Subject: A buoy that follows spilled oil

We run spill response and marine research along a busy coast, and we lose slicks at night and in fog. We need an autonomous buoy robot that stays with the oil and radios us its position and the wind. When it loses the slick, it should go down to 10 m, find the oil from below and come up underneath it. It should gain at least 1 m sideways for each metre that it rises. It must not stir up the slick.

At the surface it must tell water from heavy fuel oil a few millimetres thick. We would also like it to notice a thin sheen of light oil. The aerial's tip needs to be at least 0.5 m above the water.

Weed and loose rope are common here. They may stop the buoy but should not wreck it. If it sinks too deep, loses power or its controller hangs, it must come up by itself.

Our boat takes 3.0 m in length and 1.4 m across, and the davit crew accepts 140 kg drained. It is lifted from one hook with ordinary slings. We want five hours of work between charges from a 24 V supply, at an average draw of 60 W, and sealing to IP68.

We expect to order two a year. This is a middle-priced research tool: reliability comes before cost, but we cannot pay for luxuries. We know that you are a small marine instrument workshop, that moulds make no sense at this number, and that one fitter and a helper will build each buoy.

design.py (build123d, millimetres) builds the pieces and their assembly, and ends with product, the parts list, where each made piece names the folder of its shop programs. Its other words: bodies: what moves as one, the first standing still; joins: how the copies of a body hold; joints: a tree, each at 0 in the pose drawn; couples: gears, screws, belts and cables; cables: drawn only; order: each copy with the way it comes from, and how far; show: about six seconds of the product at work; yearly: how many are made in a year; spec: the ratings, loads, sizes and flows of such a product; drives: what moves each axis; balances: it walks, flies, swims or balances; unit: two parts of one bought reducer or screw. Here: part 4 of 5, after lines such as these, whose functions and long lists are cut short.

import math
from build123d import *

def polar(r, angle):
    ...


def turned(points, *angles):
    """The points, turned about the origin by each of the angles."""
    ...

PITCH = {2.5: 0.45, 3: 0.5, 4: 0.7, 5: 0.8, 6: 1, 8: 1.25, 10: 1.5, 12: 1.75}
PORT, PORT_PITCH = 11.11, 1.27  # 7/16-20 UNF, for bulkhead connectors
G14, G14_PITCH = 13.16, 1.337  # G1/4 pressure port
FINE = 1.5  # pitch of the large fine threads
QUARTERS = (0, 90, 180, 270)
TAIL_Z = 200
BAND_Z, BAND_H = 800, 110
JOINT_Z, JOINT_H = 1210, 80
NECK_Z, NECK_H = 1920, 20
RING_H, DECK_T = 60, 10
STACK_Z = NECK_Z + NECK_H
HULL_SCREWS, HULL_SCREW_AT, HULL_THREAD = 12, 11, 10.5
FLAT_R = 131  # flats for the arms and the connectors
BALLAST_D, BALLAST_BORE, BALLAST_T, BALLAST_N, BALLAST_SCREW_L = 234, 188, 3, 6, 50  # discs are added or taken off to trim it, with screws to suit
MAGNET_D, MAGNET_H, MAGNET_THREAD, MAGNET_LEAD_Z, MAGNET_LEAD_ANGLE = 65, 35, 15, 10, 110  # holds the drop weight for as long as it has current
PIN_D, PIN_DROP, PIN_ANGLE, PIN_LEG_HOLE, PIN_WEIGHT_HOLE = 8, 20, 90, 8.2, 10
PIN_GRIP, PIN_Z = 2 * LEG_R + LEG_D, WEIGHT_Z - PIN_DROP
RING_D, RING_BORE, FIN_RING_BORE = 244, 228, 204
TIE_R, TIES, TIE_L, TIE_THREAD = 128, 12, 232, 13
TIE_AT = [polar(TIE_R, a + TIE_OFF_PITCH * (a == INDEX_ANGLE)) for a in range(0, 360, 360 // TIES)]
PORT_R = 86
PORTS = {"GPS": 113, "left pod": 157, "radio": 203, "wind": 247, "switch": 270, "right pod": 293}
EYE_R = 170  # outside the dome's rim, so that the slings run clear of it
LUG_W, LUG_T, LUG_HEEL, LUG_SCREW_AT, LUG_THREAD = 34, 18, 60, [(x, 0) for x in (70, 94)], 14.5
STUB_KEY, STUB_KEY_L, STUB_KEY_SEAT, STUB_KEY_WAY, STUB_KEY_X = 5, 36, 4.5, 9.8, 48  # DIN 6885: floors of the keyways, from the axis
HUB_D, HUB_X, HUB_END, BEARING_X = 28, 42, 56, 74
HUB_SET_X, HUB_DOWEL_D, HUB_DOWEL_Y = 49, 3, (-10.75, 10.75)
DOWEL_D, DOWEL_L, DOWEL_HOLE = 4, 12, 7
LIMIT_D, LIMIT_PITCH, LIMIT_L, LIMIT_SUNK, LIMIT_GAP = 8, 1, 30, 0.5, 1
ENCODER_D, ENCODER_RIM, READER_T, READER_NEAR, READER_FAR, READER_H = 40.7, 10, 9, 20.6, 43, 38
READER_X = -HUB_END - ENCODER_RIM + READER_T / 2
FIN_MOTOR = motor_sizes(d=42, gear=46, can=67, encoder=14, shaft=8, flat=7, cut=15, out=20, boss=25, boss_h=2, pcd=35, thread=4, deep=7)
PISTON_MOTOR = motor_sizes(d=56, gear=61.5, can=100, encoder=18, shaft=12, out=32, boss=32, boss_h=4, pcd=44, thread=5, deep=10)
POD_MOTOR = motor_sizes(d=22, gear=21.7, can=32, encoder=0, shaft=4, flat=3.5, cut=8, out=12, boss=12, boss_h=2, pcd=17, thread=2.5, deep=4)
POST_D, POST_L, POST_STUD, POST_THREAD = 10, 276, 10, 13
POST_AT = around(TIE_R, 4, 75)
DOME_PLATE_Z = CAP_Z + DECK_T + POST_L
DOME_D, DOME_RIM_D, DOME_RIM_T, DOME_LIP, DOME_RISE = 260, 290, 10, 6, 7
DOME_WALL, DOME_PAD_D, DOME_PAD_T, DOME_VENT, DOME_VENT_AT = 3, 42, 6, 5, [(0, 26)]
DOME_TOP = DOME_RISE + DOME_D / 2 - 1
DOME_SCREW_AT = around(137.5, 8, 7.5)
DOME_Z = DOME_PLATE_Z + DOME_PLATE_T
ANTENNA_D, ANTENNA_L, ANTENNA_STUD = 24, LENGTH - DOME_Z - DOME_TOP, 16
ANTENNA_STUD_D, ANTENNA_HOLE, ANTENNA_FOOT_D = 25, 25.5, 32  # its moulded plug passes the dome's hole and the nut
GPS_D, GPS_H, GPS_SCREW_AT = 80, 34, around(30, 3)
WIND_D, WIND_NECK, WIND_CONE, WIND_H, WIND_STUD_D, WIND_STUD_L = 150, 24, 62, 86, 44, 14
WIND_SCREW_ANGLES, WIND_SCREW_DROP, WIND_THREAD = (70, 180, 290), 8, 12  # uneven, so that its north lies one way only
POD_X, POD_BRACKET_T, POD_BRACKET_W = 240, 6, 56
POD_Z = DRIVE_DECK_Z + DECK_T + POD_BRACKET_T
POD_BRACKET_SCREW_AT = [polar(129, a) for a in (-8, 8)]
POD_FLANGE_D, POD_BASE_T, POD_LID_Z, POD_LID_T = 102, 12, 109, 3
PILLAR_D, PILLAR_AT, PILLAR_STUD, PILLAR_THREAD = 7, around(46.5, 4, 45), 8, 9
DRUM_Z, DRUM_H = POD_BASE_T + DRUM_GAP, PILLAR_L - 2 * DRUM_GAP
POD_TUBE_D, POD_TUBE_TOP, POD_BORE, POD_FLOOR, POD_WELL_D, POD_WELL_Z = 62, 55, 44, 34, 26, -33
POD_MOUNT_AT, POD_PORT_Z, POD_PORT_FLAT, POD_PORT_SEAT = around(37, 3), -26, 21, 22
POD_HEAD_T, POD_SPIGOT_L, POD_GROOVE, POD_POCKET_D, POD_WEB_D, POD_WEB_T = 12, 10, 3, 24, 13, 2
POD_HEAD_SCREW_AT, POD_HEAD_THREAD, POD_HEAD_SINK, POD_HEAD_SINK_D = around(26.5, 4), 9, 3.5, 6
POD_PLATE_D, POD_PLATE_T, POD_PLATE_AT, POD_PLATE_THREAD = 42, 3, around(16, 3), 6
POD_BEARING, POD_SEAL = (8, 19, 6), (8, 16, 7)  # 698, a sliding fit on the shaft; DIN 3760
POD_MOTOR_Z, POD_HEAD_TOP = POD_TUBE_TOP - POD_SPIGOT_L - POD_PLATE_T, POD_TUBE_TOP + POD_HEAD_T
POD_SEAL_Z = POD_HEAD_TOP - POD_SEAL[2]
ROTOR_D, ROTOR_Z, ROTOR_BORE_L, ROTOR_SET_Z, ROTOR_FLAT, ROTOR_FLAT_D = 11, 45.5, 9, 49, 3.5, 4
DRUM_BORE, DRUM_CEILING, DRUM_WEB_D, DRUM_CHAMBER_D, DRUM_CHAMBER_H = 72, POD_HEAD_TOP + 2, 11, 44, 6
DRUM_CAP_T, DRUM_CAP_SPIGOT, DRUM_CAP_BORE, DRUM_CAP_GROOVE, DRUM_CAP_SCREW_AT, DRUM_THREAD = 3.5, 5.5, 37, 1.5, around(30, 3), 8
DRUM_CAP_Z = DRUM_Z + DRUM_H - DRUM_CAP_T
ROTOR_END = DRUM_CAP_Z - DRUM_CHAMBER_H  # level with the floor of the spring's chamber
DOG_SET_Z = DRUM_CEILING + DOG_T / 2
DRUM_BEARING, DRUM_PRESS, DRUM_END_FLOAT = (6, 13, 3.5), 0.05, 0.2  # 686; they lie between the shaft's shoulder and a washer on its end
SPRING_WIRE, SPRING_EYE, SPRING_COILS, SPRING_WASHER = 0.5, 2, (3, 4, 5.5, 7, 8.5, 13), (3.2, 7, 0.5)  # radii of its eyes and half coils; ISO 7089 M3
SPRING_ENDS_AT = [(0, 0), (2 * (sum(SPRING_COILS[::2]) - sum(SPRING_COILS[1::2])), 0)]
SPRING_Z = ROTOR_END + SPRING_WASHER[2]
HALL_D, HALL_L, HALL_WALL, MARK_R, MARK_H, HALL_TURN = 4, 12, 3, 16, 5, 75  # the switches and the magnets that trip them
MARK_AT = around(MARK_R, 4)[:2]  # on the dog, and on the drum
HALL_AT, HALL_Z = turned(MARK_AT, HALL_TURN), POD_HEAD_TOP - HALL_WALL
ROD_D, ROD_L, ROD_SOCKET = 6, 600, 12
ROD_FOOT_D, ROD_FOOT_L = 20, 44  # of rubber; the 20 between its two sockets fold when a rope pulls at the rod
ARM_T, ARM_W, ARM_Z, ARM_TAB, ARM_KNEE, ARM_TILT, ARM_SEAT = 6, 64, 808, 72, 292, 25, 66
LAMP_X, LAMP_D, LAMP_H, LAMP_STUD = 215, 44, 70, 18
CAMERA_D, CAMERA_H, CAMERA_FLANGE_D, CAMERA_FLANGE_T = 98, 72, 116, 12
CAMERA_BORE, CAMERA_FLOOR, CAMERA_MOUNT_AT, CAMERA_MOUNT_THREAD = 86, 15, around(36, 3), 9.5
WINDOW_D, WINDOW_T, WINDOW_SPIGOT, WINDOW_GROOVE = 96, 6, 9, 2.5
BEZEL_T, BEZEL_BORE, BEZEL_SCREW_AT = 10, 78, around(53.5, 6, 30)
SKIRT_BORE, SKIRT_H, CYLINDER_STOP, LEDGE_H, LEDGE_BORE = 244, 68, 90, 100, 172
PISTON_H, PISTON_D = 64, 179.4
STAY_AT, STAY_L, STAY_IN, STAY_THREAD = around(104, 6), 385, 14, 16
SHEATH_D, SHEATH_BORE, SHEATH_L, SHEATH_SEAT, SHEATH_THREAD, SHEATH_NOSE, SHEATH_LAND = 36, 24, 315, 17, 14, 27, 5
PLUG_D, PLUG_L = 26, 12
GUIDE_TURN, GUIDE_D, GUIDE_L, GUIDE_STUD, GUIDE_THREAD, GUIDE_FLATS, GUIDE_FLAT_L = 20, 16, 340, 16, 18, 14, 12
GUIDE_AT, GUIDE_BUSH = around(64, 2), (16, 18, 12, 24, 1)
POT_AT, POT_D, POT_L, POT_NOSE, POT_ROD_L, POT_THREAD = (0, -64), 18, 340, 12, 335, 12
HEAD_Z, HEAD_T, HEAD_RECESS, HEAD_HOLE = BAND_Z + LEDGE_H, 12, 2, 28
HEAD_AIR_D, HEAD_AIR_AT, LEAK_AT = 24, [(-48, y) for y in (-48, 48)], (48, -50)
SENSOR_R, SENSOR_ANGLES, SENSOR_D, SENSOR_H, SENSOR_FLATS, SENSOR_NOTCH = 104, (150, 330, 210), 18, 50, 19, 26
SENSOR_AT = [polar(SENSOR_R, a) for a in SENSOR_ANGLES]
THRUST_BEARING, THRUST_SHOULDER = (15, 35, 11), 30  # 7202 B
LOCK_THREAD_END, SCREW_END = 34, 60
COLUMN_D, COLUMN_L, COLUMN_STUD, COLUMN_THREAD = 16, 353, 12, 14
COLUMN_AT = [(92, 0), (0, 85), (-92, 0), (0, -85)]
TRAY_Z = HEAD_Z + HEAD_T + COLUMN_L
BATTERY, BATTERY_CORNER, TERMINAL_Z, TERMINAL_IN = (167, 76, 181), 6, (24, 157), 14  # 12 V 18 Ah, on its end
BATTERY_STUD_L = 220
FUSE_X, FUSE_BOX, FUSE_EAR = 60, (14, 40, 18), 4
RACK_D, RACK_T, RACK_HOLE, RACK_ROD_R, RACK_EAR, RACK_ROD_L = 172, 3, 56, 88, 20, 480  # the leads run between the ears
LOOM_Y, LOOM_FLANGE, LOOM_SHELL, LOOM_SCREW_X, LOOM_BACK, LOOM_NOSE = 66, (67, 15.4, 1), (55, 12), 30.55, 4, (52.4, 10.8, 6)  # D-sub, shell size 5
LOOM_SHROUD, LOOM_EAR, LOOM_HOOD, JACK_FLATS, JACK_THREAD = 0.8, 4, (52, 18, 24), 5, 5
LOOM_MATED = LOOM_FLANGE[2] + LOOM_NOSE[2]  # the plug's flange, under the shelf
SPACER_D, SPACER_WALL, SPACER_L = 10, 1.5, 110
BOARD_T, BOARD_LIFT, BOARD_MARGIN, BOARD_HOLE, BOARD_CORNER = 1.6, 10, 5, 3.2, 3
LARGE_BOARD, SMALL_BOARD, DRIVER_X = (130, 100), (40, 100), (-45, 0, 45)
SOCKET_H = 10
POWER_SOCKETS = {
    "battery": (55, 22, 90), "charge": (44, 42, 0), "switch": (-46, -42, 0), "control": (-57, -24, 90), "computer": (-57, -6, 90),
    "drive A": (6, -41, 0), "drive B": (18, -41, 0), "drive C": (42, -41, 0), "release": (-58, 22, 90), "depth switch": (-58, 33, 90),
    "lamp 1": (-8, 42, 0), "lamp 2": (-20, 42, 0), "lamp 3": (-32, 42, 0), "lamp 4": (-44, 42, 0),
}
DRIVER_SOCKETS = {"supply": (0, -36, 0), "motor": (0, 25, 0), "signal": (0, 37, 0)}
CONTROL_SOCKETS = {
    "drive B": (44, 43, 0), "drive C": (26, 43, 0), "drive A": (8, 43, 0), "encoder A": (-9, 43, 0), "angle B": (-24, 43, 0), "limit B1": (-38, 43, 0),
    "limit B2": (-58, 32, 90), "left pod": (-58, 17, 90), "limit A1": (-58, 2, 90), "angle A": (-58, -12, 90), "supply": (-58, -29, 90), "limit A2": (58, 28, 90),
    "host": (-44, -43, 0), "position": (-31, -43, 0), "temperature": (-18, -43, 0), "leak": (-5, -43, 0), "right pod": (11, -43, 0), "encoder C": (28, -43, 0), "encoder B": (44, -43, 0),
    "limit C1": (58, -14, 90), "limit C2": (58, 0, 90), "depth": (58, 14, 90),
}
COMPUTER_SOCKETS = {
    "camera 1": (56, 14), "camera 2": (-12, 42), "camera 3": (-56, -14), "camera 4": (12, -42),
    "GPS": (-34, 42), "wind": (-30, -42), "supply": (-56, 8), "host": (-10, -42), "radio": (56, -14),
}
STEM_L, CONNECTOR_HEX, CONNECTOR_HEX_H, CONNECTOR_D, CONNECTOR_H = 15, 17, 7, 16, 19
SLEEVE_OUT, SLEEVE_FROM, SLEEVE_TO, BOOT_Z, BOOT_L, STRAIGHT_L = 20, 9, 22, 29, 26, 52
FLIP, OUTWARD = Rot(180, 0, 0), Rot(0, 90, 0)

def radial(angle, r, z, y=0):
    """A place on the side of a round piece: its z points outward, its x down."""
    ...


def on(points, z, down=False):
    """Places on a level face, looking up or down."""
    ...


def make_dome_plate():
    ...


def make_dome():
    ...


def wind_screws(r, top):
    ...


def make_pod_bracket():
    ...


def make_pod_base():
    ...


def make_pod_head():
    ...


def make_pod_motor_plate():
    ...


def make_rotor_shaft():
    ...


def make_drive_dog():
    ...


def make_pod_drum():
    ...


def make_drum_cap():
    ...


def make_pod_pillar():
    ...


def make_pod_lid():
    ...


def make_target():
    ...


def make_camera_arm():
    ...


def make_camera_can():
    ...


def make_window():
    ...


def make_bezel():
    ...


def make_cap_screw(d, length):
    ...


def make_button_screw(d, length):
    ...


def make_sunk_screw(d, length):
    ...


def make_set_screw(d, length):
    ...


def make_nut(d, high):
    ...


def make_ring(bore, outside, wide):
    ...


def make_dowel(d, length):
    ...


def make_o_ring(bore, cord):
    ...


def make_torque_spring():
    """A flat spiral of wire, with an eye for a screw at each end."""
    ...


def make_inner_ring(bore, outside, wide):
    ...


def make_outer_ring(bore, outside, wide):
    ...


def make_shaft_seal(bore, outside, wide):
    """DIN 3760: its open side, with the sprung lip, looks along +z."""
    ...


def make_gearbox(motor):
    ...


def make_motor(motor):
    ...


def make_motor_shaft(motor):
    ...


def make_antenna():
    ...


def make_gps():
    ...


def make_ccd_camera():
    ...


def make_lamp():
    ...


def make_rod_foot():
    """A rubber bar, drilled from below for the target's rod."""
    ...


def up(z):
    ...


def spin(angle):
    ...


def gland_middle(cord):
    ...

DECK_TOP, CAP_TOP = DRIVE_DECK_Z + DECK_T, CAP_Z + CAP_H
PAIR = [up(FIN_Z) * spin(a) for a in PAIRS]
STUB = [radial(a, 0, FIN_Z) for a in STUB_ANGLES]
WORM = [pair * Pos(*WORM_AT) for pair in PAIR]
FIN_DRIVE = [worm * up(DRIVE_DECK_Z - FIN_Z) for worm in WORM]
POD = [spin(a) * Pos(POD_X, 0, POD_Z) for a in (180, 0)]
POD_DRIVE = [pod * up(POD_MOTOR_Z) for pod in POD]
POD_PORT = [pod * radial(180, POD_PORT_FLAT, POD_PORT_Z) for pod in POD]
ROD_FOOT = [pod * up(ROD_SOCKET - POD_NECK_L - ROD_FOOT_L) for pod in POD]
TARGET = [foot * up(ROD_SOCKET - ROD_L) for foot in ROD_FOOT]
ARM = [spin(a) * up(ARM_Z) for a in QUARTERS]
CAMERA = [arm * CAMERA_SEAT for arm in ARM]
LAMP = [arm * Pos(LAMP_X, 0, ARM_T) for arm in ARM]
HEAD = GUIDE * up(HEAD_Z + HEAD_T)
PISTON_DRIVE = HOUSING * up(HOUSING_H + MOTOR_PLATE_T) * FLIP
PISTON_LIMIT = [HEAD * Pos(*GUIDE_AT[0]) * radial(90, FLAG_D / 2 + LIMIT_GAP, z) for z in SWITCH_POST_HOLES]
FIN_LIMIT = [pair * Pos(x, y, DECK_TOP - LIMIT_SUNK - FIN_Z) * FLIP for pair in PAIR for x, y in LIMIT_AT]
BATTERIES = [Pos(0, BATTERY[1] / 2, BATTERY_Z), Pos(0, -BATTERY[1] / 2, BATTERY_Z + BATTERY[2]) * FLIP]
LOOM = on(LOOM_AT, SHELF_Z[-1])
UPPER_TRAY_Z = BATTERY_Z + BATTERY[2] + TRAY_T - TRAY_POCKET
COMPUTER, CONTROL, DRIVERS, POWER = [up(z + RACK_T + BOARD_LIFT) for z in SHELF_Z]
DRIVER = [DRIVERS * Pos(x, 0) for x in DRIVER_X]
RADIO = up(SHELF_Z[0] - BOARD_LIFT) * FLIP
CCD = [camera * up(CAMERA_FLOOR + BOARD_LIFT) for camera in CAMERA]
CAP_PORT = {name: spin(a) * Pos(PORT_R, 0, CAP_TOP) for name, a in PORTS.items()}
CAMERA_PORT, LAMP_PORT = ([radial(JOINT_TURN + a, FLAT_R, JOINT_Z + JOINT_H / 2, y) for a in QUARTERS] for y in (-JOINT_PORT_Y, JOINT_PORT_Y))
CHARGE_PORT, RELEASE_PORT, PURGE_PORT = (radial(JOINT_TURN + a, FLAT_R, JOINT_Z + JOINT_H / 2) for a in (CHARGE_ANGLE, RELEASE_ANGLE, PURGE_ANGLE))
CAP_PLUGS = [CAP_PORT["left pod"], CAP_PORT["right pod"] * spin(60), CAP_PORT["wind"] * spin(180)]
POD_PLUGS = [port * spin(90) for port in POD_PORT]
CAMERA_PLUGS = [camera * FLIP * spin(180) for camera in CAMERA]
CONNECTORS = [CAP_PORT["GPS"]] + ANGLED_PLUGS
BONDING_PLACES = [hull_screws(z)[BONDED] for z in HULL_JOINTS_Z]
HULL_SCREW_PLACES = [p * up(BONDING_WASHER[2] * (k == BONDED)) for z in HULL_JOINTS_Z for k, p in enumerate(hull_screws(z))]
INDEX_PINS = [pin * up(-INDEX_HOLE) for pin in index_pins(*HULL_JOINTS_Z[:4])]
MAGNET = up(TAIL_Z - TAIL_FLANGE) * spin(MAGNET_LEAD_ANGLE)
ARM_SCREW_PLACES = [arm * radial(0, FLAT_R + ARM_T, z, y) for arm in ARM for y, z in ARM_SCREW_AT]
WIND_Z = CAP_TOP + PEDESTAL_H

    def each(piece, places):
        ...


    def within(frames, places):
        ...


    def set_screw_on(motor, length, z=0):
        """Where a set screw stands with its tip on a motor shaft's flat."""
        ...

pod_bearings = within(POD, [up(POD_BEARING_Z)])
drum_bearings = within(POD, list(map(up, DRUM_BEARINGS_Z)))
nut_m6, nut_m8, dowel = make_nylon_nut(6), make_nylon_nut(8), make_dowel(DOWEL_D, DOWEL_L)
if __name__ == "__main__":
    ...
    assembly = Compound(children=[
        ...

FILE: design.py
        up(DOME_PLATE_Z) * make_dome_plate(),  # Dome plate-1
        *each(make_sunk_screw(5, 16), on(POST_AT, DOME_Z)),  # Post screw
        up(DOME_Z) * make_gps(),  # GPS compass-1
        *each(make_cap_screw(4, 12), on(GPS_SCREW_AT, DOME_PLATE_Z, down=True)),  # GPS screw
        up(DOME_Z) * make_dome(),  # Dome-1
        *each(make_button_screw(4, 16), on(DOME_SCREW_AT, DOME_Z + DOME_RIM_T)),  # Dome screw
        up(DOME_Z + DOME_TOP) * make_antenna(),  # Antenna-1
        up(DOME_Z + DOME_TOP - DOME_PAD_T) * FLIP * make_nut(ANTENNA_STUD_D, 6),  # Antenna nut-1

        *each(make_pod_bracket(), [spin(a) * up(DECK_TOP) for a in (180, 0)]),  # Pod bracket
        *each(make_cap_screw(5, 16), on(turned(POD_BRACKET_SCREW_AT, 180, 0), POD_Z)),  # Pod bracket screw
        *each(make_pod_base(), POD),  # Pod base
        *each(make_cap_screw(5, 16), within(POD, on(POD_MOUNT_AT, -POD_BRACKET_T, down=True))),  # Pod screw
        *each(make_pod_head(), POD),  # Pod head
        *each(make_o_ring(39.4, 2.62), within(POD, [up(POD_TUBE_TOP - POD_GROOVE - gland_middle(2.62))])),  # Pod seal
        *each(make_cap_screw(3, 16), within(POD, on(POD_HEAD_SCREW_AT, POD_HEAD_TOP - POD_HEAD_SINK))),  # Pod head screw
        *each(make_pod_motor_plate(), POD_DRIVE),  # Pod motor plate
        *each(make_cap_screw(3, 8), within(POD_DRIVE, on(POD_PLATE_AT, 0, down=True))),  # Pod plate screw
        *each(make_gearbox(POD_MOTOR), POD_DRIVE),  # Pod gearbox
        *each(make_motor(POD_MOTOR), POD_DRIVE),  # Pod motor
        *each(make_motor_shaft(POD_MOTOR), POD_DRIVE),  # Pod motor shaft
        *each(make_cap_screw(2.5, 6), within(POD_DRIVE, on(POD_MOTOR["holes"], POD_PLATE_T))),  # Pod motor screw
        *each(make_rotor_shaft(), POD),  # Rotor shaft
        *each(make_set_screw(3, 4), within(POD, [set_screw_on(POD_MOTOR, 4, ROTOR_SET_Z)])),  # Rotor screw
        *each(make_inner_ring(*POD_BEARING), pod_bearings),  # Pod bearing inner
        *each(make_outer_ring(*POD_BEARING), pod_bearings),  # Pod bearing outer
        *each(make_shaft_seal(*POD_SEAL), within(POD, [up(POD_SEAL_Z)])),  # Rotor seal
        *each(make_drive_dog(), within(POD, [up(DRUM_CEILING)])),  # Drive dog
        *each(make_set_screw(3, 4), within(POD, [radial(90, ROTOR_FLAT + 4, DOG_SET_Z)])),  # Dog screw
        *each(make_dowel(HALL_D, MARK_H), within(POD, on(MARK_AT[:1], DRUM_CEILING))),  # Dog magnet
        *each(make_pod_drum(), POD),  # Pod drum
        *each(make_inner_ring(*DRUM_BEARING), drum_bearings),  # Drum bearing inner
        *each(make_outer_ring(*DRUM_BEARING), drum_bearings),  # Drum bearing outer
        *each(make_ring(*SPRING_WASHER), within(POD, on(SPRING_ENDS_AT, ROTOR_END))),  # Spring washer
        *each(make_torque_spring(), within(POD, [up(SPRING_Z)])),  # Torque spring
        *each(make_cap_screw(3, 8), within(POD, on(SPRING_ENDS_AT, SPRING_Z + SPRING_WIRE))),  # Spring screw
        *each(make_drum_cap(), within(POD, [up(DRUM_CAP_Z)])),  # Drum cap
        *each(make_o_ring(41, 1.78), within(POD, [up(DRUM_CAP_Z - DRUM_CAP_GROOVE - gland_middle(1.78))])),  # Drum seal
        *each(make_sunk_screw(3, 10), within(POD, on(DRUM_CAP_SCREW_AT, DRUM_Z + DRUM_H))),  # Drum cap screw
        *each(make_dowel(HALL_D, MARK_H), within(POD, on(MARK_AT[1:], DRUM_CEILING))),  # Drum magnet
        *each(make_dowel(HALL_D, HALL_L), within(POD, on(HALL_AT, HALL_Z, down=True))),  # Hall switch
        *each(make_pod_pillar(), within(POD, on(PILLAR_AT, POD_BASE_T))),  # Pod pillar
        *each(make_pod_lid(), within(POD, [up(POD_LID_Z)])),  # Pod lid
        *each(make_cap_screw(4, 10), within(POD, on(PILLAR_AT, POD_LID_Z + POD_LID_T))),  # Pod lid screw
        *each(make_rod_foot(), ROD_FOOT),  # Rod foot
        *each(make_dowel(ROD_D, ROD_L), TARGET),  # Target rod
        *each(make_target(), TARGET),  # Target

        *each(make_camera_arm(), ARM),  # Camera arm
        *each(make_button_screw(6, 16), ARM_SCREW_PLACES),  # Arm screw
        *each(make_camera_can(), CAMERA),  # Camera can
        *each(make_cap_screw(5, 14), within(CAMERA, on(CAMERA_MOUNT_AT, -ARM_T, down=True))),  # Camera screw
        *each(make_ccd_camera(), CCD),  # CCD camera
        *each(make_window(), within(CAMERA, [up(CAMERA_H)])),  # Window
        *each(make_o_ring(81.4, 2.62), within(CAMERA, [up(CAMERA_H - WINDOW_GROOVE - gland_middle(2.62))])),  # Window seal
        *each(make_bezel(), within(CAMERA, [up(CAMERA_H)])),  # Bezel
        *each(make_button_screw(4, 20), within(CAMERA, on(BEZEL_SCREW_AT, CAMERA_H + BEZEL_T))),  # Bezel screw
        *each(make_lamp(), LAMP),  # Lamp
        *each(nut_m8, within(LAMP, [up(-ARM_T) * FLIP])),  # Lamp nut
    ])


# The list of pieces

AL, SHEET_AL, A4, POM = "aluminium 6061-T6", "aluminium 5052-H32", "stainless steel 316", "acetal (POM)"
BRIGHT, BLACK, GREY, YELLOW, WHITE = "anodised aluminium", "black paint", "grey anodised aluminium", "#f2c812 paint", "white plastic"


def made(name, material, finish, **more):
    return {name: {"folder": name.lower().replace(" ", "_"), "material": material, "finish": finish, **more}}


def fastener(size, *names):
    return {name: {"bought": size, "material": A4, "finish": "stainless steel"} for name in names}


def o_ring(name, size):
    return {name: {"bought": "ORING " + size, "material": "rubber NBR", "finish": "black rubber"}}


def unit(name, bought, material, finish, grams, *threads, **more):
    return {name: {"bought": bought, "material": material, "finish": finish, "grams": grams, **({"threads": list(threads)} if threads else {}), **more}}


def male(d, pitch, z0, z1):
    return {"male": True, "d": d, "pitch": pitch, "from": [0, 0, z0], "to": [0, 0, z1]}


def female(d, pitch, z0, z1, at=(0, 0)):
    return {"male": False, "d": d, "pitch": pitch, "from": [*at, z0], "to": [*at, z1]}


def bearing(name, bought):
    return {f"{name} {ring}": {"bought": bought} for ring in ("inner", "outer")}


def gear_motor(name, bought, motor, grams):
    holes = [female(motor["thread"], PITCH[motor["thread"]], 0, -motor["deep"], at) for at in motor["holes"]]
    return {**unit(name + " gearbox", bought, "steel and zinc", "steel", grams[0], *holes), **unit(name + " motor", bought, "zinc steel", "grey zinc steel", grams[1]),
            **unit(name + " motor shaft", bought, "steel C45", "steel", grams[2])}


STEM = male(PORT, PORT_PITCH, 0, -STEM_L)
COLLAR, SLEEVE = male(CONNECTOR_D, FINE, CONNECTOR_HEX_H + 1, CONNECTOR_H), female(CONNECTOR_D, FINE, SLEEVE_FROM, CONNECTOR_H)
LEAD_SCREW = "lead screw Tr20 x 4 with machined, keyed end and flanged bronze nut"
POTENTIOMETER = "linear potentiometer, rod type, 310 mm, 5 kohm"
WORM_THRUST = "angular contact ball bearing 7901, 25 degrees, 12 x 24 x 6"
DRUM_PIVOT = "full ceramic ball bearing 686, 6 x 13 x 3.5, open, dry"
WIND = "ultrasonic wind sensor 12 V 0.5 W, sealed"
THRUST = "angular contact ball bearing 7202 B, 15 x 35 x 11"
PIECES = {}

for entry in (
    made("Bottom cap", AL, GREY, threads=[female(8, PITCH[8], SKIRT_H, SKIRT_H + STAY_THREAD, at) for at in STAY_AT]),
    made("Lower tube", AL, YELLOW), made("Joint ring", AL, YELLOW), made("Upper tube", AL, YELLOW),
    made("Neck ring", AL, BRIGHT, threads=[female(6, PITCH[6], NECK_H, NECK_H - TIE_THREAD, at) for at in TIE_AT]),
    made("Float stave", "foam", "#e6eef0 plastic"),  # rigid closed-cell PVC foam of 80 kg/m3 that keeps its volume at depth
    made("Tail tube", AL, YELLOW), made("Lower fin", "HDPE", WHITE), made("Fin cleat", SHEET_AL, BRIGHT),
    made("Tail plate", AL, YELLOW), made("Ballast disc", A4, "stainless steel"), made("Guard leg", AL, BRIGHT), made("Foot ring", SHEET_AL, BRIGHT),
    made("Drop weight", "mild steel S235", "grey paint"), made("Lifting lug", AL, BRIGHT, threads=[female(10, PITCH[10], 0, LUG_T, (EYE_R, 0))]),
    made("Cylinder", AL, GREY), made("End ring", AL, GREY), made("Screen", A4, "stainless steel"),
    made("Piston", AL, GREY, threads=[female(SHEATH_D, FINE, -PISTON_H, SHEATH_THREAD - PISTON_H), *[female(10, PITCH[10], 0, -GUIDE_THREAD, at) for at in GUIDE_AT]]),
    made("Sheath", AL, GREY, threads=[male(SHEATH_D, FINE, -SHEATH_LAND, -SHEATH_SEAT - 3)]),
    made("Guide rod", A4, "stainless steel", threads=[male(10, PITCH[10], -2 * PITCH[10], -GUIDE_STUD)]), made("Flag", "mild steel S235", "zinc steel"),
    made("Head plate", AL, BRIGHT, threads=[female(8, PITCH[8], 0, HEAD_T, at) for at in COLUMN_AT]),
    made("Drive housing", AL, BRIGHT), made("Motor plate", AL, BRIGHT), made("Coupling", "stainless steel 304", "stainless steel"), made("Switch post", AL, BRIGHT),
    made("Column", AL, BRIGHT, threads=[male(8, PITCH[8], -2 * PITCH[8], -COLUMN_STUD), female(6, PITCH[6], COLUMN_L, COLUMN_L - COLUMN_THREAD)]), made("Battery tray", "PVC", "grey plastic"),
    made("Spacer ring", AL, BLACK), made("Rack deck", AL, BRIGHT), made("Rack spacer", AL, "aluminium"), made("Shelf", SHEET_AL, "aluminium"),
    made("Control board", "FR4", "green"), made("Power board", "FR4", "green"), made("Driver board", "FR4", "green"), made("Fin driver board", "FR4", "green"),
    made("Drive deck", AL, BRIGHT), made("Worm", "alloy steel 42CrMo4", "steel"), made("Worm bracket", AL, BRIGHT), made("Fin ring", AL, BLACK), made("Cartridge", AL, BRIGHT),
    made("Fin bush", POM, WHITE), made("Fin stub", A4, "stainless steel"), made("Crank", "stainless steel 304", "stainless steel"),
    made("Stop lever", "mild steel S235", "zinc steel"), made("Upper fin", "PVC", WHITE),
    made("Top cap", AL, BRIGHT, threads=[female(6, PITCH[6], 0, DECK_T, at) for at in POST_AT]), made("Pedestal", "PVC", WHITE),
    made("Post", A4, "stainless steel", threads=[male(6, PITCH[6], -2 * PITCH[6], -POST_STUD)]), made("Dome plate", SHEET_AL, BRIGHT), made("Dome", "PA12", "#ffd800 paint"),
    made("Pod bracket", SHEET_AL, BRIGHT), made("Pod base", AL, BRIGHT, threads=[female(4, PITCH[4], 0, POD_BASE_T, at) for at in PILLAR_AT]), made("Pod head", AL, BRIGHT),
    made("Pod motor plate", SHEET_AL, "aluminium"), made("Rotor shaft", A4, "stainless steel"), made("Pod drum", POM, "black plastic"),
    made("Pod pillar", A4, "stainless steel", threads=[male(4, PITCH[4], -2 * PITCH[4], -PILLAR_STUD)]), made("Pod lid", SHEET_AL, BRIGHT), made("Target", "PVC", WHITE),
    made("Camera arm", SHEET_AL, BRIGHT), made("Camera can", AL, "white paint"), made("Window", "acrylic", "clear"), made("Bezel", AL, BRIGHT),
    made("Drive dog", A4, "stainless steel"), made("Drum cap", POM, "black plastic"),

    # A screw that has no locking nut goes in with a medium threadlocker. The anodes' seats and the butt faces of the hull are left bare, and at each joint
    # one screw goes in with conductive grease over a serrated washer, so that every section is bonded to the anodes with under 1 ohm
    fastener("ISO7380 M6x12", "Hull screw"), fastener("ISO7380 M6x16", "Arm screw"), fastener("ISO7380 M4x16", "Dome screw"), fastener("ISO7380 M4x20", "Bezel screw"),
    fastener("ISO4762 M2.5x6", "Pod motor screw"), fastener("ISO4762 M3x6", "Board screw"), fastener("ISO4762 M3x8", "Pod plate screw", "Spring screw", "Plug screw"), fastener("ISO4762 M3x10", "Fuse screw"),
    fastener("ISO4762 M3x12", "Leak probe screw"), fastener("ISO4762 M3x16", "Pod head screw"), fastener("ISO4762 M3x20", "Catalyst screw"), fastener("ISO4762 M3x45", "Reader screw"),
    fastener("ISO4762 M4x12", "GPS screw"), fastener("ISO4762 M4x10", "Pod lid screw"), fastener("ISO4762 M4x16", "Cartridge screw", "Fin motor screw"), fastener("ISO4762 M5x14", "Camera screw"),
    fastener("ISO4762 M5x16", "Piston motor screw", "Pedestal screw", "Pod bracket screw", "Pod screw"), fastener("ISO4762 M5x20", "Nut screw"), fastener("ISO4762 M6x16", "Flag screw"),
    fastener("ISO4762 M6x20", "Anode screw", "Head screw", "Switch post screw", "Cleat screw"), fastener("ISO4762 M6x10", "Fin screw"), fastener("ISO4762 M6x40", "Fin bolt"),
    fastener("ISO4762 M6x55", "Bracket screw"), fastener("ISO4762 M6x110", "Housing screw"), fastener("ISO4762 M8x25", "Magnet screw"), fastener("ISO4762 M8x30", "Lug screw"),
    fastener(f"ISO4762 M8x{BALLAST_SCREW_L}", "Ballast screw"), fastener("ISO10642 M5x16", "Post screw"), fastener("ISO10642 M5x30", "Wind screw"), fastener("ISO10642 M8x25", "Foot screw"),
    fastener("ISO10642 M3x10", "Drum cap screw"), fastener("ISO4026 M3x4", "Rotor screw", "Dog screw"), fastener("ISO4026 M4x5", "Worm screw", "Wheel screw"), fastener("ISO4026 M5x6", "Coupling screw"),
    fastener("ISO7040 M6", "Tie nut", "Rack nut", "Battery nut", "Cleat nut", "Fin nut"), fastener("ISO7040 M8", "Stay nut", "Lamp nut"),
    fastener("ISO4035 M8x1", "Limit nut"), fastener("ISO7089 M6", "Tie washer"), fastener("ISO7089 M3", "Spring washer"),
    fastener(f"ISO2338 {DOWEL_D}x{DOWEL_L}", "Bracket dowel", "Ring dowel", "Index pin"),
    fastener(f"ROD M6x{TIE_L}", "Tie rod"), fastener(f"ROD M6x{RACK_ROD_L}", "Rack rod"), fastener(f"ROD M6x{BATTERY_STUD_L}", "Battery stud"), fastener(f"ROD M8x{STAY_L}", "Cylinder stay"),
    o_ring("Hull seal", "251x5.33"), o_ring("Spacer seal", f"{RING_BORE}x3.53"), o_ring("Fin ring seal", f"{FIN_RING_BORE}x3.53"),
    o_ring("Cylinder seal", "185.4x2.62"), o_ring("Window seal", "81.4x2.62"), o_ring("Pod seal", "39.4x2.62"), o_ring("Cartridge seal", "43.4x2.62"), o_ring("Sheath seal", f"{SHEATH_NOSE}x2.62"),
    o_ring("Drum seal", "41x1.78"), bearing("Fin bearing", "BEARING 6004"), bearing("Pod bearing", "BEARING 698"),

    unit("Thrust bearing inner", THRUST, "bearing steel 100Cr6", "steel", 15), unit("Thrust bearing outer", THRUST, "bearing steel 100Cr6", "steel", 30),
    unit("Lock nut", "self-locking shaft nut GUK M15 x 1", "steel", "zinc steel", 15, female(15, 1, 0, 8.6)),
    unit("Worm bearing inner", WORM_THRUST, "bearing steel 100Cr6", "steel", 4), unit("Worm bearing outer", WORM_THRUST, "bearing steel 100Cr6", "steel", 7),
    unit("Drum bearing inner", DRUM_PIVOT, "zirconia", WHITE, 0.5), unit("Drum bearing outer", DRUM_PIVOT, "zirconia", WHITE, 1),
    unit("Worm shim", "shim ring DIN 988 17 x 24 x 0.5", "steel", "steel", 0.9),
    unit("Worm wheel", "throated worm wheel, module 1.5, 30 teeth, single start, right hand, 14 N m, bore 15 with keyway; runs in EP grease", "phosphor bronze", "bronze", 210,
         {"male": False, "d": 4, "pitch": PITCH[4], "from": [-HUB_D / 2, 0, HUB_SET_X], "to": [-STUB_KEY_WAY, 0, HUB_SET_X]}),
    unit("Hub dowel", f"slotted spring pin ISO 8752 {HUB_DOWEL_D} x {DOWEL_L}, heavy duty, 6.32 kN", "spring steel", "oiled spring steel", 0.4, flexible=True),
    unit("Stub key", "parallel key DIN6885 A 5 x 5 x 36, steel C45", "steel C45", "bright steel", 6.8),
    unit("Torque spring", "flat spiral torsion spring with two eyes, wire 0.5, 3 coils, 5 mN m a radian", A4, "stainless steel", 0.2, flexible=True),
    *[unit(name, "neodymium magnet 4 x 5, epoxy coated", "neodymium", "black paint", 0.5) for name in ("Drum magnet", "Dog magnet")],
    unit("Hall switch", "Hall effect sensor in a sleeve 4 x 12, 5 V, open collector", "PA6", "black plastic", 1),
    unit("Piston seal", "X-ring 170 x 5.33, nbr 70, greased", "rubber NBR", "black rubber", 15),
    unit("Bonding washer", "serrated lock washer DIN 6798 A M6, stainless A4", A4, "stainless steel", 0.4),
    unit("Antenna nut", "gland lock nut M25 x 1.5", A4, "stainless steel", 13, female(ANTENNA_STUD_D, FINE, 0, 6)),
    unit("Release magnet", "potted electric holding magnet 65 x 35, 24 V 6 W, 900 N, IP68, M8", "steel and copper", "nickel", 750, female(8, PITCH[8], 0, -MAGNET_THREAD)),
    unit("Release shim", "shim ring DIN 988 50 x 63 x 0.2, stainless A4", A4, "stainless steel", 1.8),
    unit("Launch pin", f"detent pin {PIN_D} x {PIN_GRIP} with ring, stainless A4, 30 kN double shear", A4, "stainless steel", 98),
    unit("Socket screw", "D-sub jack post M3, 5 across flats, 6 high, with 4 mm stud", "brass", "nickel", 1,
         male(3, PITCH[3], 0, -LOOM_FLANGE[2] - RACK_T), female(3, PITCH[3], LOOM_NOSE[2], LOOM_NOSE[2] - JACK_THREAD)),
    unit("Catalyst", "palladium hydrogen recombiner capsule 30 x 14", "palladium on alumina, in a cage", "grey plastic", 12),
    unit("Signal socket", "D-sub socket DD50, 50 contacts, 5 A", "steel and PBT", "tin", 22),
    unit("Signal plug", "D-sub plug DD50 with hood, 50 contacts, 5 A", "steel and PBT", "grey plastic", 45),
    unit("Power socket", "D-sub socket 24W7, 7 contacts of 40 A and 17 of 5 A", "steel and PBT", "tin", 35),
    unit("Power plug", "D-sub plug 24W7 with hood, 7 contacts of 40 A and 17 of 5 A", "steel and PBT", "black plastic", 60),
    unit("Key", "parallel key DIN6885 A 4 x 4 x 20, steel C45", "steel C45", "bright steel", 2.4),
    unit("Target rod", "pultruded glass fibre rod 6 x 600", "glass fibre", "light grey plastic", 32),
    unit("Rod foot", f"rubber bar {ROD_FOOT_D} x {ROD_FOOT_L}, nbr 70, one end drilled {ROD_D} x {ROD_SOCKET}", "rubber NBR", "black rubber", 16),
    unit("Stub seal", "rotary shaft seal 20 x 35 x 7, type A, nbr, pressure rated 5 bar", "rubber NBR", "black rubber", 10),
    unit("Rotor seal", "rotary shaft seal 8 x 16 x 7, type A, nbr, pressure rated 5 bar", "rubber NBR", "black rubber", 2),
    unit("Guide band", "piston guide strip 9.7 x 1.5, PTFE, cut to length", "PTFE", "brown plastic", 18, flexible=True), unit("Wiper", "piston wiper ring 180, nbr", "rubber NBR", "black rubber", 12),
    unit("Guide bush", "flanged plain bush 16 x 18 x 12, flange 24, plastic", "filled pa6 with solid lubricant", "dark grey plastic", 1.2),
    *[unit(name, "screw plug M26 x 1.5 with moulded nbr seal", A4, "stainless steel", 65, male(PLUG_D, FINE, 0, -PLUG_L)) for name in ("Sheath plug", "Purge plug")],
    unit("Standoff", "brass spacer bolt M3 x 10 with 6 mm stud", "brass", "nickel", 2, male(3, PITCH[3], 0, -6), female(3, PITCH[3], BOARD_LIFT, BOARD_LIFT - 7)),
    unit("Lifting eye", "eye bolt DIN580 M10, 230 kg, stainless A4", A4, "stainless steel", 93, male(10, PITCH[10], 0, -17)),
    unit("Anode", "zinc disc anode 50 x 16", "zinc", "zinc", 200),
    gear_motor("Fin", "planetary gear motor 42 mm, 24 V 1.7 A, 110 rpm, 2 N m, encoder", FIN_MOTOR, (270, 370, 11)),
    gear_motor("Piston", "planetary gear motor 56 mm, 24 V 100 W, 40:1, 75 rpm, 8 N m, encoder", PISTON_MOTOR, (800, 1050, 35)),
    gear_motor("Pod", "DC motor with gearbox 22 mm, 12 V 5 W, 90 rpm, 0.25 N m", POD_MOTOR, (33, 54, 2)),
    unit("Lead screw", LEAD_SCREW, "steel C45", "steel", 800, male(15, 1, 2 * THRUST_BEARING[2], LOCK_THREAD_END)), unit("Lead nut", LEAD_SCREW, "phosphor bronze", "bronze", 350),
    unit("Potentiometer", POTENTIOMETER, "aluminium", BLACK, 130, male(POT_NOSE, 1, 0, -10)),
    unit("Potentiometer rod", POTENTIOMETER, "stainless steel 303", "stainless steel", 55, male(5, PITCH[5], 0, -10)),
    unit("Limit switch", "inductive proximity sensor M8 x 1 x 30, flush, 12 V, NPN, range 2 mm", "brass", "nickel", 12, male(LIMIT_D, LIMIT_PITCH, 0, LIMIT_L)),
    unit("Encoder ring", "magnetic encoder ring 41, bore 25, absolute track", "mild steel S235", "black magnetic rim on steel", 60),
    unit("Encoder reader", "magnetic encoder read head, absolute 18 bit, 5 V", "zinc die casting", "zinc", 32),
    unit("Depth sensor", "pressure transmitter 0 to 4 bar absolute, G1/4 with seal, 5 V", A4, "stainless steel", 70, male(G14, G14_PITCH, 0, -12)),
    unit("Temperature sensor", "temperature transmitter, G1/4 with seal, 5 V", A4, "stainless steel", 70, male(G14, G14_PITCH, 0, -12)),
    unit("Depth switch", "pressure switch, opens at 1.8 bar, G1/4 with seal, 24 V 2 A", A4, "stainless steel", 70, male(G14, G14_PITCH, 0, -12)),
    unit("Leak probe", "humidity switch as leak sensor, 5 V", "ABS", "blue plastic", 3),
    unit("Battery", "sealed lead-acid battery 12 V 18 Ah, 181 x 76 x 167", "ABS and lead", "black plastic", 5700),
    unit("Battery fuse", "blade fuse holder with 20 A fuse, 32 V", "PA6", "black plastic", 20),
    unit("Computer", "embedded computer 12 V 8 W with four video inputs and heat sink", "FR4 and aluminium", "dark green", 320),
    unit("Radio modem", "radio modem 429 MHz, 12 V 1 W", "FR4 and steel", "tin", 70),
    unit("GPS compass", "potted GPS receiver with tilt compass, 12 V 0.8 W", "ASA", WHITE, 220, *[female(4, PITCH[4], 0, 10, at) for at in GPS_SCREW_AT]),
    unit("Antenna", "sealed stub antenna 429 MHz, M25 x 1.5 stud", "glass fibre", "#3a3632 plastic", 130, male(ANTENNA_STUD_D, FINE, 0, -ANTENNA_STUD)),
    unit("Wind sensor", WIND, "ASA", WHITE, 700, *[{"male": False, "d": 5, "pitch": PITCH[5], "from": list(hole.position), "to": list((hole * up(-WIND_THREAD)).position)} for hole in wind_screws(WIND_STUD_D / 2, 0)]),
    unit("Wind sensor head", WIND, "ASA", "black plastic", 250),
    unit("CCD camera", "low-light CCD board camera with lens, 12 V 1.5 W", "FR4 and glass", "black plastic", 60),
    unit("Lamp", "underwater LED lamp 24 V 6 W, M8 stud", "aluminium", BRIGHT, 190, male(8, PITCH[8], 0, -LAMP_STUD)),
    unit("Main switch", "bulkhead rotary switch 7/16-20 with seal, 24 V 5 A", "aluminium", "anodised aluminium", 25, STEM),
    unit("Relief valve", "pressure relief valve and vacuum port 7/16-20 with seal", A4, "stainless steel", 40, STEM),
    unit("Connector", "bulkhead connector, 6 contacts, 7/16-20 with seal, 10 A", A4, "stainless steel", 35, STEM, COLLAR),
    unit("Charge connector", "bulkhead connector, 2 contacts, 7/16-20 with seal, 10 A", A4, "stainless steel", 35, STEM, COLLAR),
    unit("Antenna connector", "coaxial bulkhead connector, 50 ohm, 7/16-20 with seal", A4, "stainless steel", 35, STEM, COLLAR),
    unit("Antenna plug", "moulded underwater coaxial plug with locking sleeve, 50 ohm", "brass contacts in neoprene", "black plastic", 15, SLEEVE),
    unit("Straight plug", "moulded underwater cable plug with locking sleeve, 6 contacts", "brass contacts in neoprene", "black plastic", 15, SLEEVE),
    unit("Angled plug", "moulded underwater cable plug, right angle, with locking sleeve, 6 contacts", "brass contacts in neoprene", "black plastic", 15, SLEEVE),
    unit("Blanking plug", "moulded underwater blanking plug with locking sleeve", "acetal and neoprene", "black plastic", 8, SLEEVE),
):
    PIECES.update(entry)


def copies(name, count, block=0):
    """The names of count copies: the first such block, or a later one."""
    return [f"{name}-{block * count + k + 1}" for k in range(count)]


def one(k, *names):
    return [f"{name}-{k + 1}" for name in names]


def spot(frame, x=0, y=0, z=0):
    return (frame * Pos(x, y, z)).position


def way(frame, x=0, y=0, z=1):
    return [round(v, 6) for v in spot(frame, x, y, z) - spot(frame)]


# Cables. The rack is part of the head, and is wired with it on the bench. What comes up from the hull is laced into two looms, which plug in under the lowest
# shelf and are 450 longer than drawn, so that the head lifts clear. Inside, cable ties hold the leads to the rack's rods and the columns, and edge strip lines
# the shelves' slots; outside, ties hold them to the posts, arms, brackets and tail. Spare length, ties and strip are left out
LANE_R = 93  # past the shelves, between their ears
WALL_LANE_R, LOOM_Z = 106, UPPER_TRAY_Z + 32  # past the batteries, and across them
SIGNALS, MAINS = LOOM


def lead(d, *corners, finish="black rubber"):
    """A cable along straight runs, bent round each corner."""
    points = [Vector(c) for c in corners]
    runs = [b - a for a, b in zip(points, points[1:])]
    through = [(points[0], runs[0])]
    for k, (before, after) in enumerate(zip(runs, runs[1:])):
        room = min(before.length / (2 if k else 1), after.length / (2 if k < len(runs) - 2 else 1)) - 0.2
        cut = min(max(6 * d * math.tan(math.radians(before.get_angle(after)) / 2), 2 * d), room)
        through += [(points[k + 1] - before.normalized() * cut, before), (points[k + 1] + after.normalized() * cut, after)]
    through.append((points[-1], runs[-1]))
    return {"d": d, "finish": finish, "through": [["hull", [round(v, 2) for v in p], [round(v, 4) for v in run.normalized()]] for p, run in through]}


def at(r, angle, z):
    return Vector(*polar(r, angle), z)


def socket(board, place, lane, rise=30):
    """From the lane at that angle across a board and down into its socket."""
    mouth = spot(board, *place[:2], BOARD_T + SOCKET_H)
    return [at(LANE_R, lane, mouth.Z + rise), mouth + (0, 0, rise), mouth]


def through_decks(port, lane, side=0):
    """Down the decks' holes under a port of the top cap, and out to a lane."""
    return [spot(CAP_PORT[port], 0, side, STACK_Z + 20 - CAP_TOP), at(LANE_R, lane, NECK_Z - 20)]


def from_cap(port, lane):
    return [spot(CAP_PORT[port], z=-STEM_L), *through_decks(port, lane)]


def to_computer(port):
    mouth = spot(COMPUTER, *COMPUTER_SOCKETS[port], BOARD_T + SOCKET_H)
    return [spot(CAP_PORT[port], z=-STEM_L), spot(CAP_PORT[port], z=mouth.Z + 35 - CAP_TOP), mouth + (0, 0, 35), mouth]


def to_loom(loom, x, lane):
    """From the top of the lane at that angle into a loom's plug."""
    back = spot(loom, x, 0, -LOOM_MATED - LOOM_HOOD[2])
    return [at(WALL_LANE_R, lane, LOOM_Z), Vector(back.X, back.Y, LOOM_Z), back]


def from_loom(loom, x, board, place, rise):
    """From a loom's socket up through the shelves' slots, across a board and down into its socket."""
    back, mouth = spot(loom, x, 0, LOOM_BACK), spot(board, *place[:2], BOARD_T + SOCKET_H)
    return [back, Vector(back.X, back.Y, mouth.Z + rise), mouth + (0, 0, rise), mouth]


def by_loom(d, start, lane, loom, x, board, place, rise, finish):
    """The two leads that join something in the hull to a board."""
    return [lead(d, *start, *to_loom(loom, x, lane), finish=finish), lead(d, *from_loom(loom, x, board, place, rise), finish=finish)]


def from_ring(port):
    """In through a connector of the joint ring; the angle of its lane."""
    turn = spot(port, z=WALL_LANE_R - FLAT_R - 2)
    return [spot(port, z=-STEM_L), turn], math.degrees(math.atan2(turn.Y, turn.X))


def from_probe(k, lane):
    return [(*SENSOR_AT[k], HEAD_Z + SENSOR_H), (*SENSOR_AT[k], HEAD_Z + 2 * SENSOR_H), at(WALL_LANE_R, lane, HEAD_Z + 4 * SENSOR_H)], lane


def from_fin_limit(k, port, lane):
    tail, hole = spot(FIN_LIMIT[k], z=LIMIT_L), spot(CAP_PORT[port], 0, -5)
    return [tail, tail - (0, 0, 16), Vector(hole.X, hole.Y, tail.Z - 16), *through_decks(port, lane, -5)]


def from_reader(k, lane):
    back, hole = (spot(PAIR[k], x, 37, -5) for x in (READER_X - READER_T / 2, -80))
    return [back, hole, Vector(hole.X, hole.Y, STACK_Z + 20), at(LANE_R, lane, NECK_Z - 20)]


def from_motor(frame, motor, side, lane, clear, r=LANE_R):
    mouth, turn = (spot(frame, side, 0, -motor["long"] - 4 - z) for z in (0, clear))
    return [mouth, turn, at(r, lane, turn.Z)]


def from_hall(pod, port, x, y):
    """From a Hall switch through the motor plate, down beside the motor and into the connector."""
    beside, under = polar((POD_MOTOR["d"] + POD_WELL_D) / 4, math.degrees(math.atan2(y, x))), POD_MOTOR_Z - POD_MOTOR["long"] - 3
    return [spot(pod, x, y, HALL_Z - HALL_L), spot(pod, x, y, POD_MOTOR_Z - 1), spot(pod, *beside, POD_FLOOR + 2), spot(pod, *beside, under), spot(pod, z=under - 5),
            spot(port, z=-POD_PORT_FLAT), spot(port, z=-STEM_L)]


def boot(plug, out=0):
    return spot(plug, BOOT_L + out, 0, BOOT_Z)


def terminal(k, end, out=0):
    return spot(BATTERIES[k], BATTERY[0] / 2 - TERMINAL_IN + 8 + out, 12, TERMINAL_Z[end])


def to_fuse(k):
    """From a battery's upper terminal round the tray's edge to the fuse that links the two."""
    turn, z = terminal(k, 1 - k, 26), UPPER_TRAY_Z + 12
    return [terminal(k, 1 - k), turn, (turn.X, turn.Y, z), (FUSE_X, turn.Y, z), (FUSE_X, math.copysign(FUSE_BOX[1] / 2, turn.Y), z)]


# Rails. 24 V, 15 A with every load at its peak: two 12 V batteries in series, linked by a 20 A fuse, through a 30 A plug to the power board's sealed 16 A relay.
# The main switch on the top cap holds both the relay and a MOSFET in the battery's return, and either of them alone stops every drive. The MOSFET closes last and
# slowly, and charges the capacitors at 0.6 A; it opens first, so the relay never switches a current. Behind them each branch has a fuse under the 10 A of its plugs:
# 7.5 A for the piston, 5 A for the fins, 5 A for converters, lamps and release magnet. A divider takes the battery's voltage to an analogue input of the control board.
# 12 V, 2 A twice: the power board's converters, one for the computer, which feeds cameras, radio, GPS and wind sensor, and one for the control board
# and the limit switches. 5 V, 1 A: on the control board, for its microcontroller, the encoders, the Hall switches and the analogue sensors.
# Fin motors A and B: a fin driver board each, which chops at about 1.2 A by itself, set by the torque measured at the fin. Piston motor C (5.5 A, 9 A peak): the driver board. Their encoders, the two angle
# encoders, six limit switches, potentiometer, depth, temperature and leak sensors: inputs of the control board. Pod motors (0.45 A): a bridge each on the control
# board, which chops at 0.6 A; their four Hall switches: its capture and interrupt inputs. Lamps (0.25 A each): a transistor on the power board.
# Worms and lead screw lock themselves: no brakes.
# Release magnet (0.25 A): in series with the depth switch and a transistor on the power board, which the controller must hold on. The weight falls at 18 m,
# with a flat battery or a blown fuse, and when the watchdog resets a hung controller; out of the water the launch pin carries it.
# Charging: through the joint ring's own two-pole connector, a fuse and a diode, with both purge plugs out and air blown in at the lower one; the catalyst takes what is left.
POWER_LEAD, SIGNAL_LEAD = "red plastic", "grey plastic"
BATTERY_POLES = [(POWER_SOCKETS["battery"][0], POWER_SOCKETS["battery"][1] + side * 3.6) for side in (1, -1)]
CABLES = [
    lead(7, (0, 0, DOME_Z + DOME_TOP - ANTENNA_STUD), (0, 0, DOME_Z + 72), at(82, 205, DOME_Z + 50), at(106, 198, DOME_Z - 15), at(126, 188, DOME_Z - 100), at(112, 196, DOME_Z - 150),
         spot(CAP_PORT["radio"], z=STRAIGHT_L + 20), spot(CAP_PORT["radio"], z=STRAIGHT_L)),
    lead(5, at(GPS_D / 2, PORTS["GPS"], DOME_Z + 16), at(PORT_R, PORTS["GPS"], DOME_Z + 16), spot(CAP_PORT["GPS"], z=STRAIGHT_L)),
    lead(5, (0, 0, WIND_Z - WIND_STUD_L), (0, 0, CAP_TOP + BOOT_Z), boot(CAP_PLUGS[2])),
    *[lead(5, boot(pod), boot(pod, 30), boot(pod, 30) + (0, 0, 90), boot(cap, 36 + 30 * k), boot(cap), finish="light grey plastic") for k, (pod, cap) in enumerate(zip(POD_PLUGS, CAP_PLUGS))],
    *[lead(7, boot(port), boot(port, 40), at(141, a - 12, JOINT_Z - 130), at(142, a - 22, BAND_Z + 100), spot(arm, 150, -50, -34), boot(plug, 70), boot(plug))
      for a, port, arm, plug in zip(QUARTERS, CAMERA_PORT, ARM, CAMERA_PLUGS)],
    *[lead(6, boot(port), boot(port, 40), at(141, a + 12, JOINT_Z - 150), at(142, a + 23, BAND_Z + 140), spot(lamp, 0, 75, 14), spot(lamp, 0, LAMP_D / 2 + 10, 14))
      for a, port, lamp in zip(QUARTERS, LAMP_PORT, LAMP)],
    lead(5, boot(RELEASE_PORT), boot(RELEASE_PORT, 40), at(142, 145, JOINT_Z - 130), at(143, 140, BAND_Z - 20), at(143, 125, BAND_Z - 90), at(143, MAGNET_LEAD_ANGLE, BAND_Z - 160),
         at(144, MAGNET_LEAD_ANGLE, TAIL_Z - 45), spot(MAGNET, 80, 0, -MAGNET_LEAD_Z), spot(MAGNET, MAGNET_D / 2 + 10, 0, -MAGNET_LEAD_Z)),

    *[lead(1.6, spot(port, z=-STEM_L), spot(port, z=-POD_PORT_FLAT), spot(drive, z=-POD_MOTOR["long"] - 4), finish=POWER_LEAD) for port, drive in zip(POD_PORT, POD_DRIVE)],
    *[lead(1.2, *from_hall(pod, port, *hall), finish=SIGNAL_LEAD) for pod, port in zip(POD, POD_PORT) for hall in HALL_AT],
    *[lead(3, spot(camera, z=STEM_L), spot(camera, z=CAMERA_FLOOR + BOARD_LIFT), finish=SIGNAL_LEAD) for camera in CAMERA],

    *by_loom(4.5, [terminal(0, 0), terminal(0, 0, 19)], 25, MAINS, 23, POWER, BATTERY_POLES[0], 36, POWER_LEAD),
    *by_loom(4.5, [terminal(1, 1), terminal(1, 1, 19)], -25, MAINS, 18, POWER, BATTERY_POLES[1], 30, "black plastic"),
    *[lead(4.5, *to_fuse(k), finish=POWER_LEAD) for k in range(2)],
    *by_loom(3, *from_ring(CHARGE_PORT), MAINS, 8, POWER, POWER_SOCKETS["charge"], 42, POWER_LEAD),
    *by_loom(3, [*from_ring(RELEASE_PORT)[0], at(WALL_LANE_R, 158, TRAY_Z - 8)], 158, MAINS, -20, POWER, POWER_SOCKETS["release"], 36, POWER_LEAD),
    *by_loom(3, *from_probe(2, 196), MAINS, -16, POWER, POWER_SOCKETS["depth switch"], 41, POWER_LEAD),
    *[part for k, port in enumerate(LAMP_PORT) for part in by_loom(3, *from_ring(port), MAINS, 4 - 4 * k, POWER, POWER_SOCKETS[f"lamp {k + 1}"], 46, POWER_LEAD)],
    *[part for k, port in enumerate(CAMERA_PORT) for part in by_loom(3, *from_ring(port), SIGNALS, (24, -12, -24, 12)[k], COMPUTER, COMPUTER_SOCKETS[f"camera {k + 1}"], (18, 18, 24, 26)[k], SIGNAL_LEAD)],
    lead(3, *from_cap("switch", 262), *socket(POWER, POWER_SOCKETS["switch"], 262), finish=POWER_LEAD),
    *[lead(5, *socket(POWER, POWER_SOCKETS["drive " + axis], lane)[::-1], *socket(driver, DRIVER_SOCKETS["supply"], lane), finish=POWER_LEAD)
      for axis, driver, lane in zip("ACB", DRIVER, (250, 277, 300))],
    lead(4, *socket(POWER, POWER_SOCKETS["control"], 206)[::-1], *socket(CONTROL, CONTROL_SOCKETS["supply"], 206), finish=POWER_LEAD),
    lead(4, *socket(POWER, POWER_SOCKETS["computer"], 174)[::-1], *socket(COMPUTER, COMPUTER_SOCKETS["supply"], 174, 18), finish=POWER_LEAD),
    *[lead(3, *socket(CONTROL, CONTROL_SOCKETS["drive " + axis], lane, 20)[::-1], *socket(driver, DRIVER_SOCKETS["signal"], lane, 20), finish=SIGNAL_LEAD)
      for axis, driver, lane in zip("ACB", DRIVER, (96, 85, 66))],
    lead(3, *socket(CONTROL, CONTROL_SOCKETS["host"], 254, 20)[::-1], *socket(COMPUTER, COMPUTER_SOCKETS["host"], 254, 18), finish=SIGNAL_LEAD),
    lead(3, spot(RADIO, SMALL_BOARD[0] / 2, 20, 10), at(LANE_R, -11, spot(RADIO, z=10).Z), *socket(COMPUTER, COMPUTER_SOCKETS["radio"], -11, 18), finish=SIGNAL_LEAD),
    lead(3, *from_cap("radio", 196), at(LANE_R, 196, spot(RADIO, z=10).Z), spot(RADIO, -SMALL_BOARD[0] / 2, 20, 10)),
    *[lead(3, *to_computer(port), finish=SIGNAL_LEAD) for port in ("GPS", "wind")],
    *[lead(3, *from_cap(port, lane), *socket(CONTROL, CONTROL_SOCKETS[port], lane, 26), finish=POWER_LEAD) for port, lane in (("left pod", 163), ("right pod", 281))],
    *[lead(3, *from_fin_limit(k, port, lane), *socket(CONTROL, CONTROL_SOCKETS[name], lane, rise), finish=SIGNAL_LEAD)
      for k, (name, port, lane, rise) in enumerate((("limit A2", "wind", 243, 44), ("limit A1", "radio", 186, 38), ("limit B2", "left pod", 152, 20), ("limit B1", "GPS", 113, 20)))],
    *[lead(3, *from_reader(k, lane), *socket(CONTROL, CONTROL_SOCKETS[name], lane, 34), finish=SIGNAL_LEAD) for k, (name, lane) in enumerate((("angle A", 191), ("angle B", 103)))],
    *[lead(4, *from_motor(frame, FIN_MOTOR, side, lane, 18), *socket(driver, DRIVER_SOCKETS["motor"], lane, 42), finish=POWER_LEAD)
      for frame, side, lane, driver in ((FIN_DRIVE[0], 4, 72, DRIVER[0]), (FIN_DRIVE[1], 4, -20, DRIVER[2]))],
    *[lead(3, *from_motor(frame, FIN_MOTOR, -4, lane, 14), *socket(CONTROL, CONTROL_SOCKETS[name], lane, 28), finish=SIGNAL_LEAD)
      for frame, lane, name in ((FIN_DRIVE[0], 80, "encoder A"), (FIN_DRIVE[1], -28, "encoder B"))],
    *by_loom(5, from_motor(PISTON_DRIVE, PISTON_MOTOR, -4, 120, 30, WALL_LANE_R), 120, MAINS, 13, DRIVER[1], DRIVER_SOCKETS["motor"], 34, POWER_LEAD),
    *by_loom(3, from_motor(PISTON_DRIVE, PISTON_MOTOR, 4, 304, 24, WALL_LANE_R), 304, SIGNALS, 4, CONTROL, CONTROL_SOCKETS["encoder C"], 24, SIGNAL_LEAD),
    *[part for switch, lane, x, name in zip(PISTON_LIMIT, (62, 69), (16, 20), ("limit C1", "limit C2"))
      for part in by_loom(3, [spot(switch, z=LIMIT_L), spot(switch, z=LIMIT_L + 10), at(WALL_LANE_R, lane, spot(switch).Z + 22)], lane, SIGNALS, x, CONTROL, CONTROL_SOCKETS[name], 40, SIGNAL_LEAD)],
    *by_loom(3, [spot(HEAD, POT_AT[0], POT_AT[1] - POT_D / 2, POT_L - 14), at(WALL_LANE_R, 294, HEAD_Z + HEAD_T + POT_L - 14)], 294, SIGNALS, -8, CONTROL, CONTROL_SOCKETS["position"], 38, SIGNAL_LEAD),
    *by_loom(3, *from_probe(0, 164), SIGNALS, 8, CONTROL, CONTROL_SOCKETS["depth"], 48, SIGNAL_LEAD),
    *by_loom(3, *from_probe(1, 348), SIGNALS, -4, CONTROL, CONTROL_SOCKETS["temperature"], 32, SIGNAL_LEAD),
    *by_loom(2, [spot(HEAD, LEAK_AT[0] + 14, LEAK_AT[1], 5), spot(HEAD, LEAK_AT[0] + 14, LEAK_AT[1], 30), at(WALL_LANE_R, 343, HEAD_Z + 42)], 343, SIGNALS, 0, CONTROL, CONTROL_SOCKETS["leak"], 48, SIGNAL_LEAD),
]

# Order of assembly
UP, DOWN = [0, 0, 1], [0, 0, -1]


def put(names, side=None, travel=0, **more):
    step = {"put": [names] if isinstance(names, str) else names, **more}
    return {**step, "from": side, "travel": travel} if side else step


def singly(name, places, travel, first=0, sign=1):
    """One step for each copy, along its own axis."""
    return [put(f"{name}-{first + k + 1}", way(place, z=sign), travel) for k, place in enumerate(places)]


def group(name, steps, side, travel):
    return [{"group": name, "steps": steps}, put("@" + name, side, travel)]

def hull_joint(k):
    return [put(one(k, "Bonding washer"), way(BONDING_PLACES[k]), 10)] + singly("Hull screw", HULL_SCREW_PLACES[k * HULL_SCREWS:(k + 1) * HULL_SCREWS], 20, k * HULL_SCREWS)


def index(*numbers):
    return [put(one(k, "Index pin"), way(INDEX_PINS[k]), 15) for k in numbers]


def connect(*numbers):
    return [put(f"Connector-{n}", way(CONNECTORS[n - 1]), 20) for n in numbers]


def board_steps(name, k, side):
    return [put(copies("Standoff", 4, k), side, 10), put(name, side, 20), put(copies("Board screw", 4, k), side, 10)]


def shelf(k, *boards, more=()):
    steps = [put(f"Shelf-{k + 1}"), *more, *[step for board in boards for step in board_steps(*board)]]
    return [put(copies("Rack spacer", 4, k), DOWN, RACK_ROD_L - k * SPACER_L), *group(f"shelf {k + 1}", steps, DOWN, RACK_ROD_L - 60 - k * SPACER_L)]


def worm_drive(k):
    """Both bearings are pressed onto the worm on the bench, by their inner rings. The unit then slides over the motor's shaft into the deck, and the bracket slides over it."""
    lower, upper = (one(2 * k + n, "Worm bearing inner", "Worm bearing outer") for n in (0, 1))
    worm = [put(one(k, "Worm")), put(upper, UP, 10), put(lower, DOWN, 10)]
    return [put(copies("Bracket dowel", 2, k), UP, 20), put(one(k, "Worm shim"), UP, 10), put(one(k, "Fin gearbox", "Fin motor", "Fin motor shaft"), DOWN, 30), put(copies("Fin motor screw", 4, k), UP, 20),
            *group(f"worm {k + 1}", worm, UP, 30), put(one(k, "Worm screw"), path=[way(WORM[k], 10, 0, 0), [0, 0, 60]]),
            put(one(k, "Worm bracket"), UP, 20), put(one(k, "Bracket screw"), UP, 60)]


def cartridge(k):
    """Stub, bearing and seals are one unit, which slides into the hubs and draws out again."""
    out, inward = way(STUB[k]), way(STUB[k], z=-1)
    stub = [put(one(k, "Fin stub")), put(one(k, "Fin bearing inner", "Fin bearing outer"), out, 160), put(one(k, "Stub key"), UP, 10)]
    steps = [put(one(k, "Cartridge")), put(one(k, "Cartridge seal"), inward, 45), *group(f"stub {k + 1}", stub, inward, 160),
             *[put(seal, out, 145) for seal in copies("Stub seal", 2, k)], put(one(k, "Fin bush"), out, 130)]
    return [*group(f"cartridge {k + 1}", steps, out, 100), put(copies("Cartridge screw", 4, k), out, 20)]


def fin_pair(k):
    ends = [way(stub) for stub in STUB[2 * k:2 * k + 2]]
    crank = [put(one(k, "Crank")), *[put(copies("Hub dowel", 2, 2 * k + n), end, 15) for n, end in enumerate(ends)],
             put(one(k, "Worm wheel"), ends[0], 15), put(one(k, "Stop lever"), ends[1], 15), put(one(k, "Encoder ring"), ends[1], 20)]
    return [{"group": f"crank {k + 1}", "steps": crank}, put(f"@crank {k + 1}", path=[way(PAIR[k], 0, -8, 0), [0, 0, 70]]), *cartridge(2 * k), *cartridge(2 * k + 1),
            put(one(k, "Wheel screw"), UP, 15), put(one(k, "Encoder reader"), UP, 70), put(copies("Reader screw", 2, k), UP, 50)]
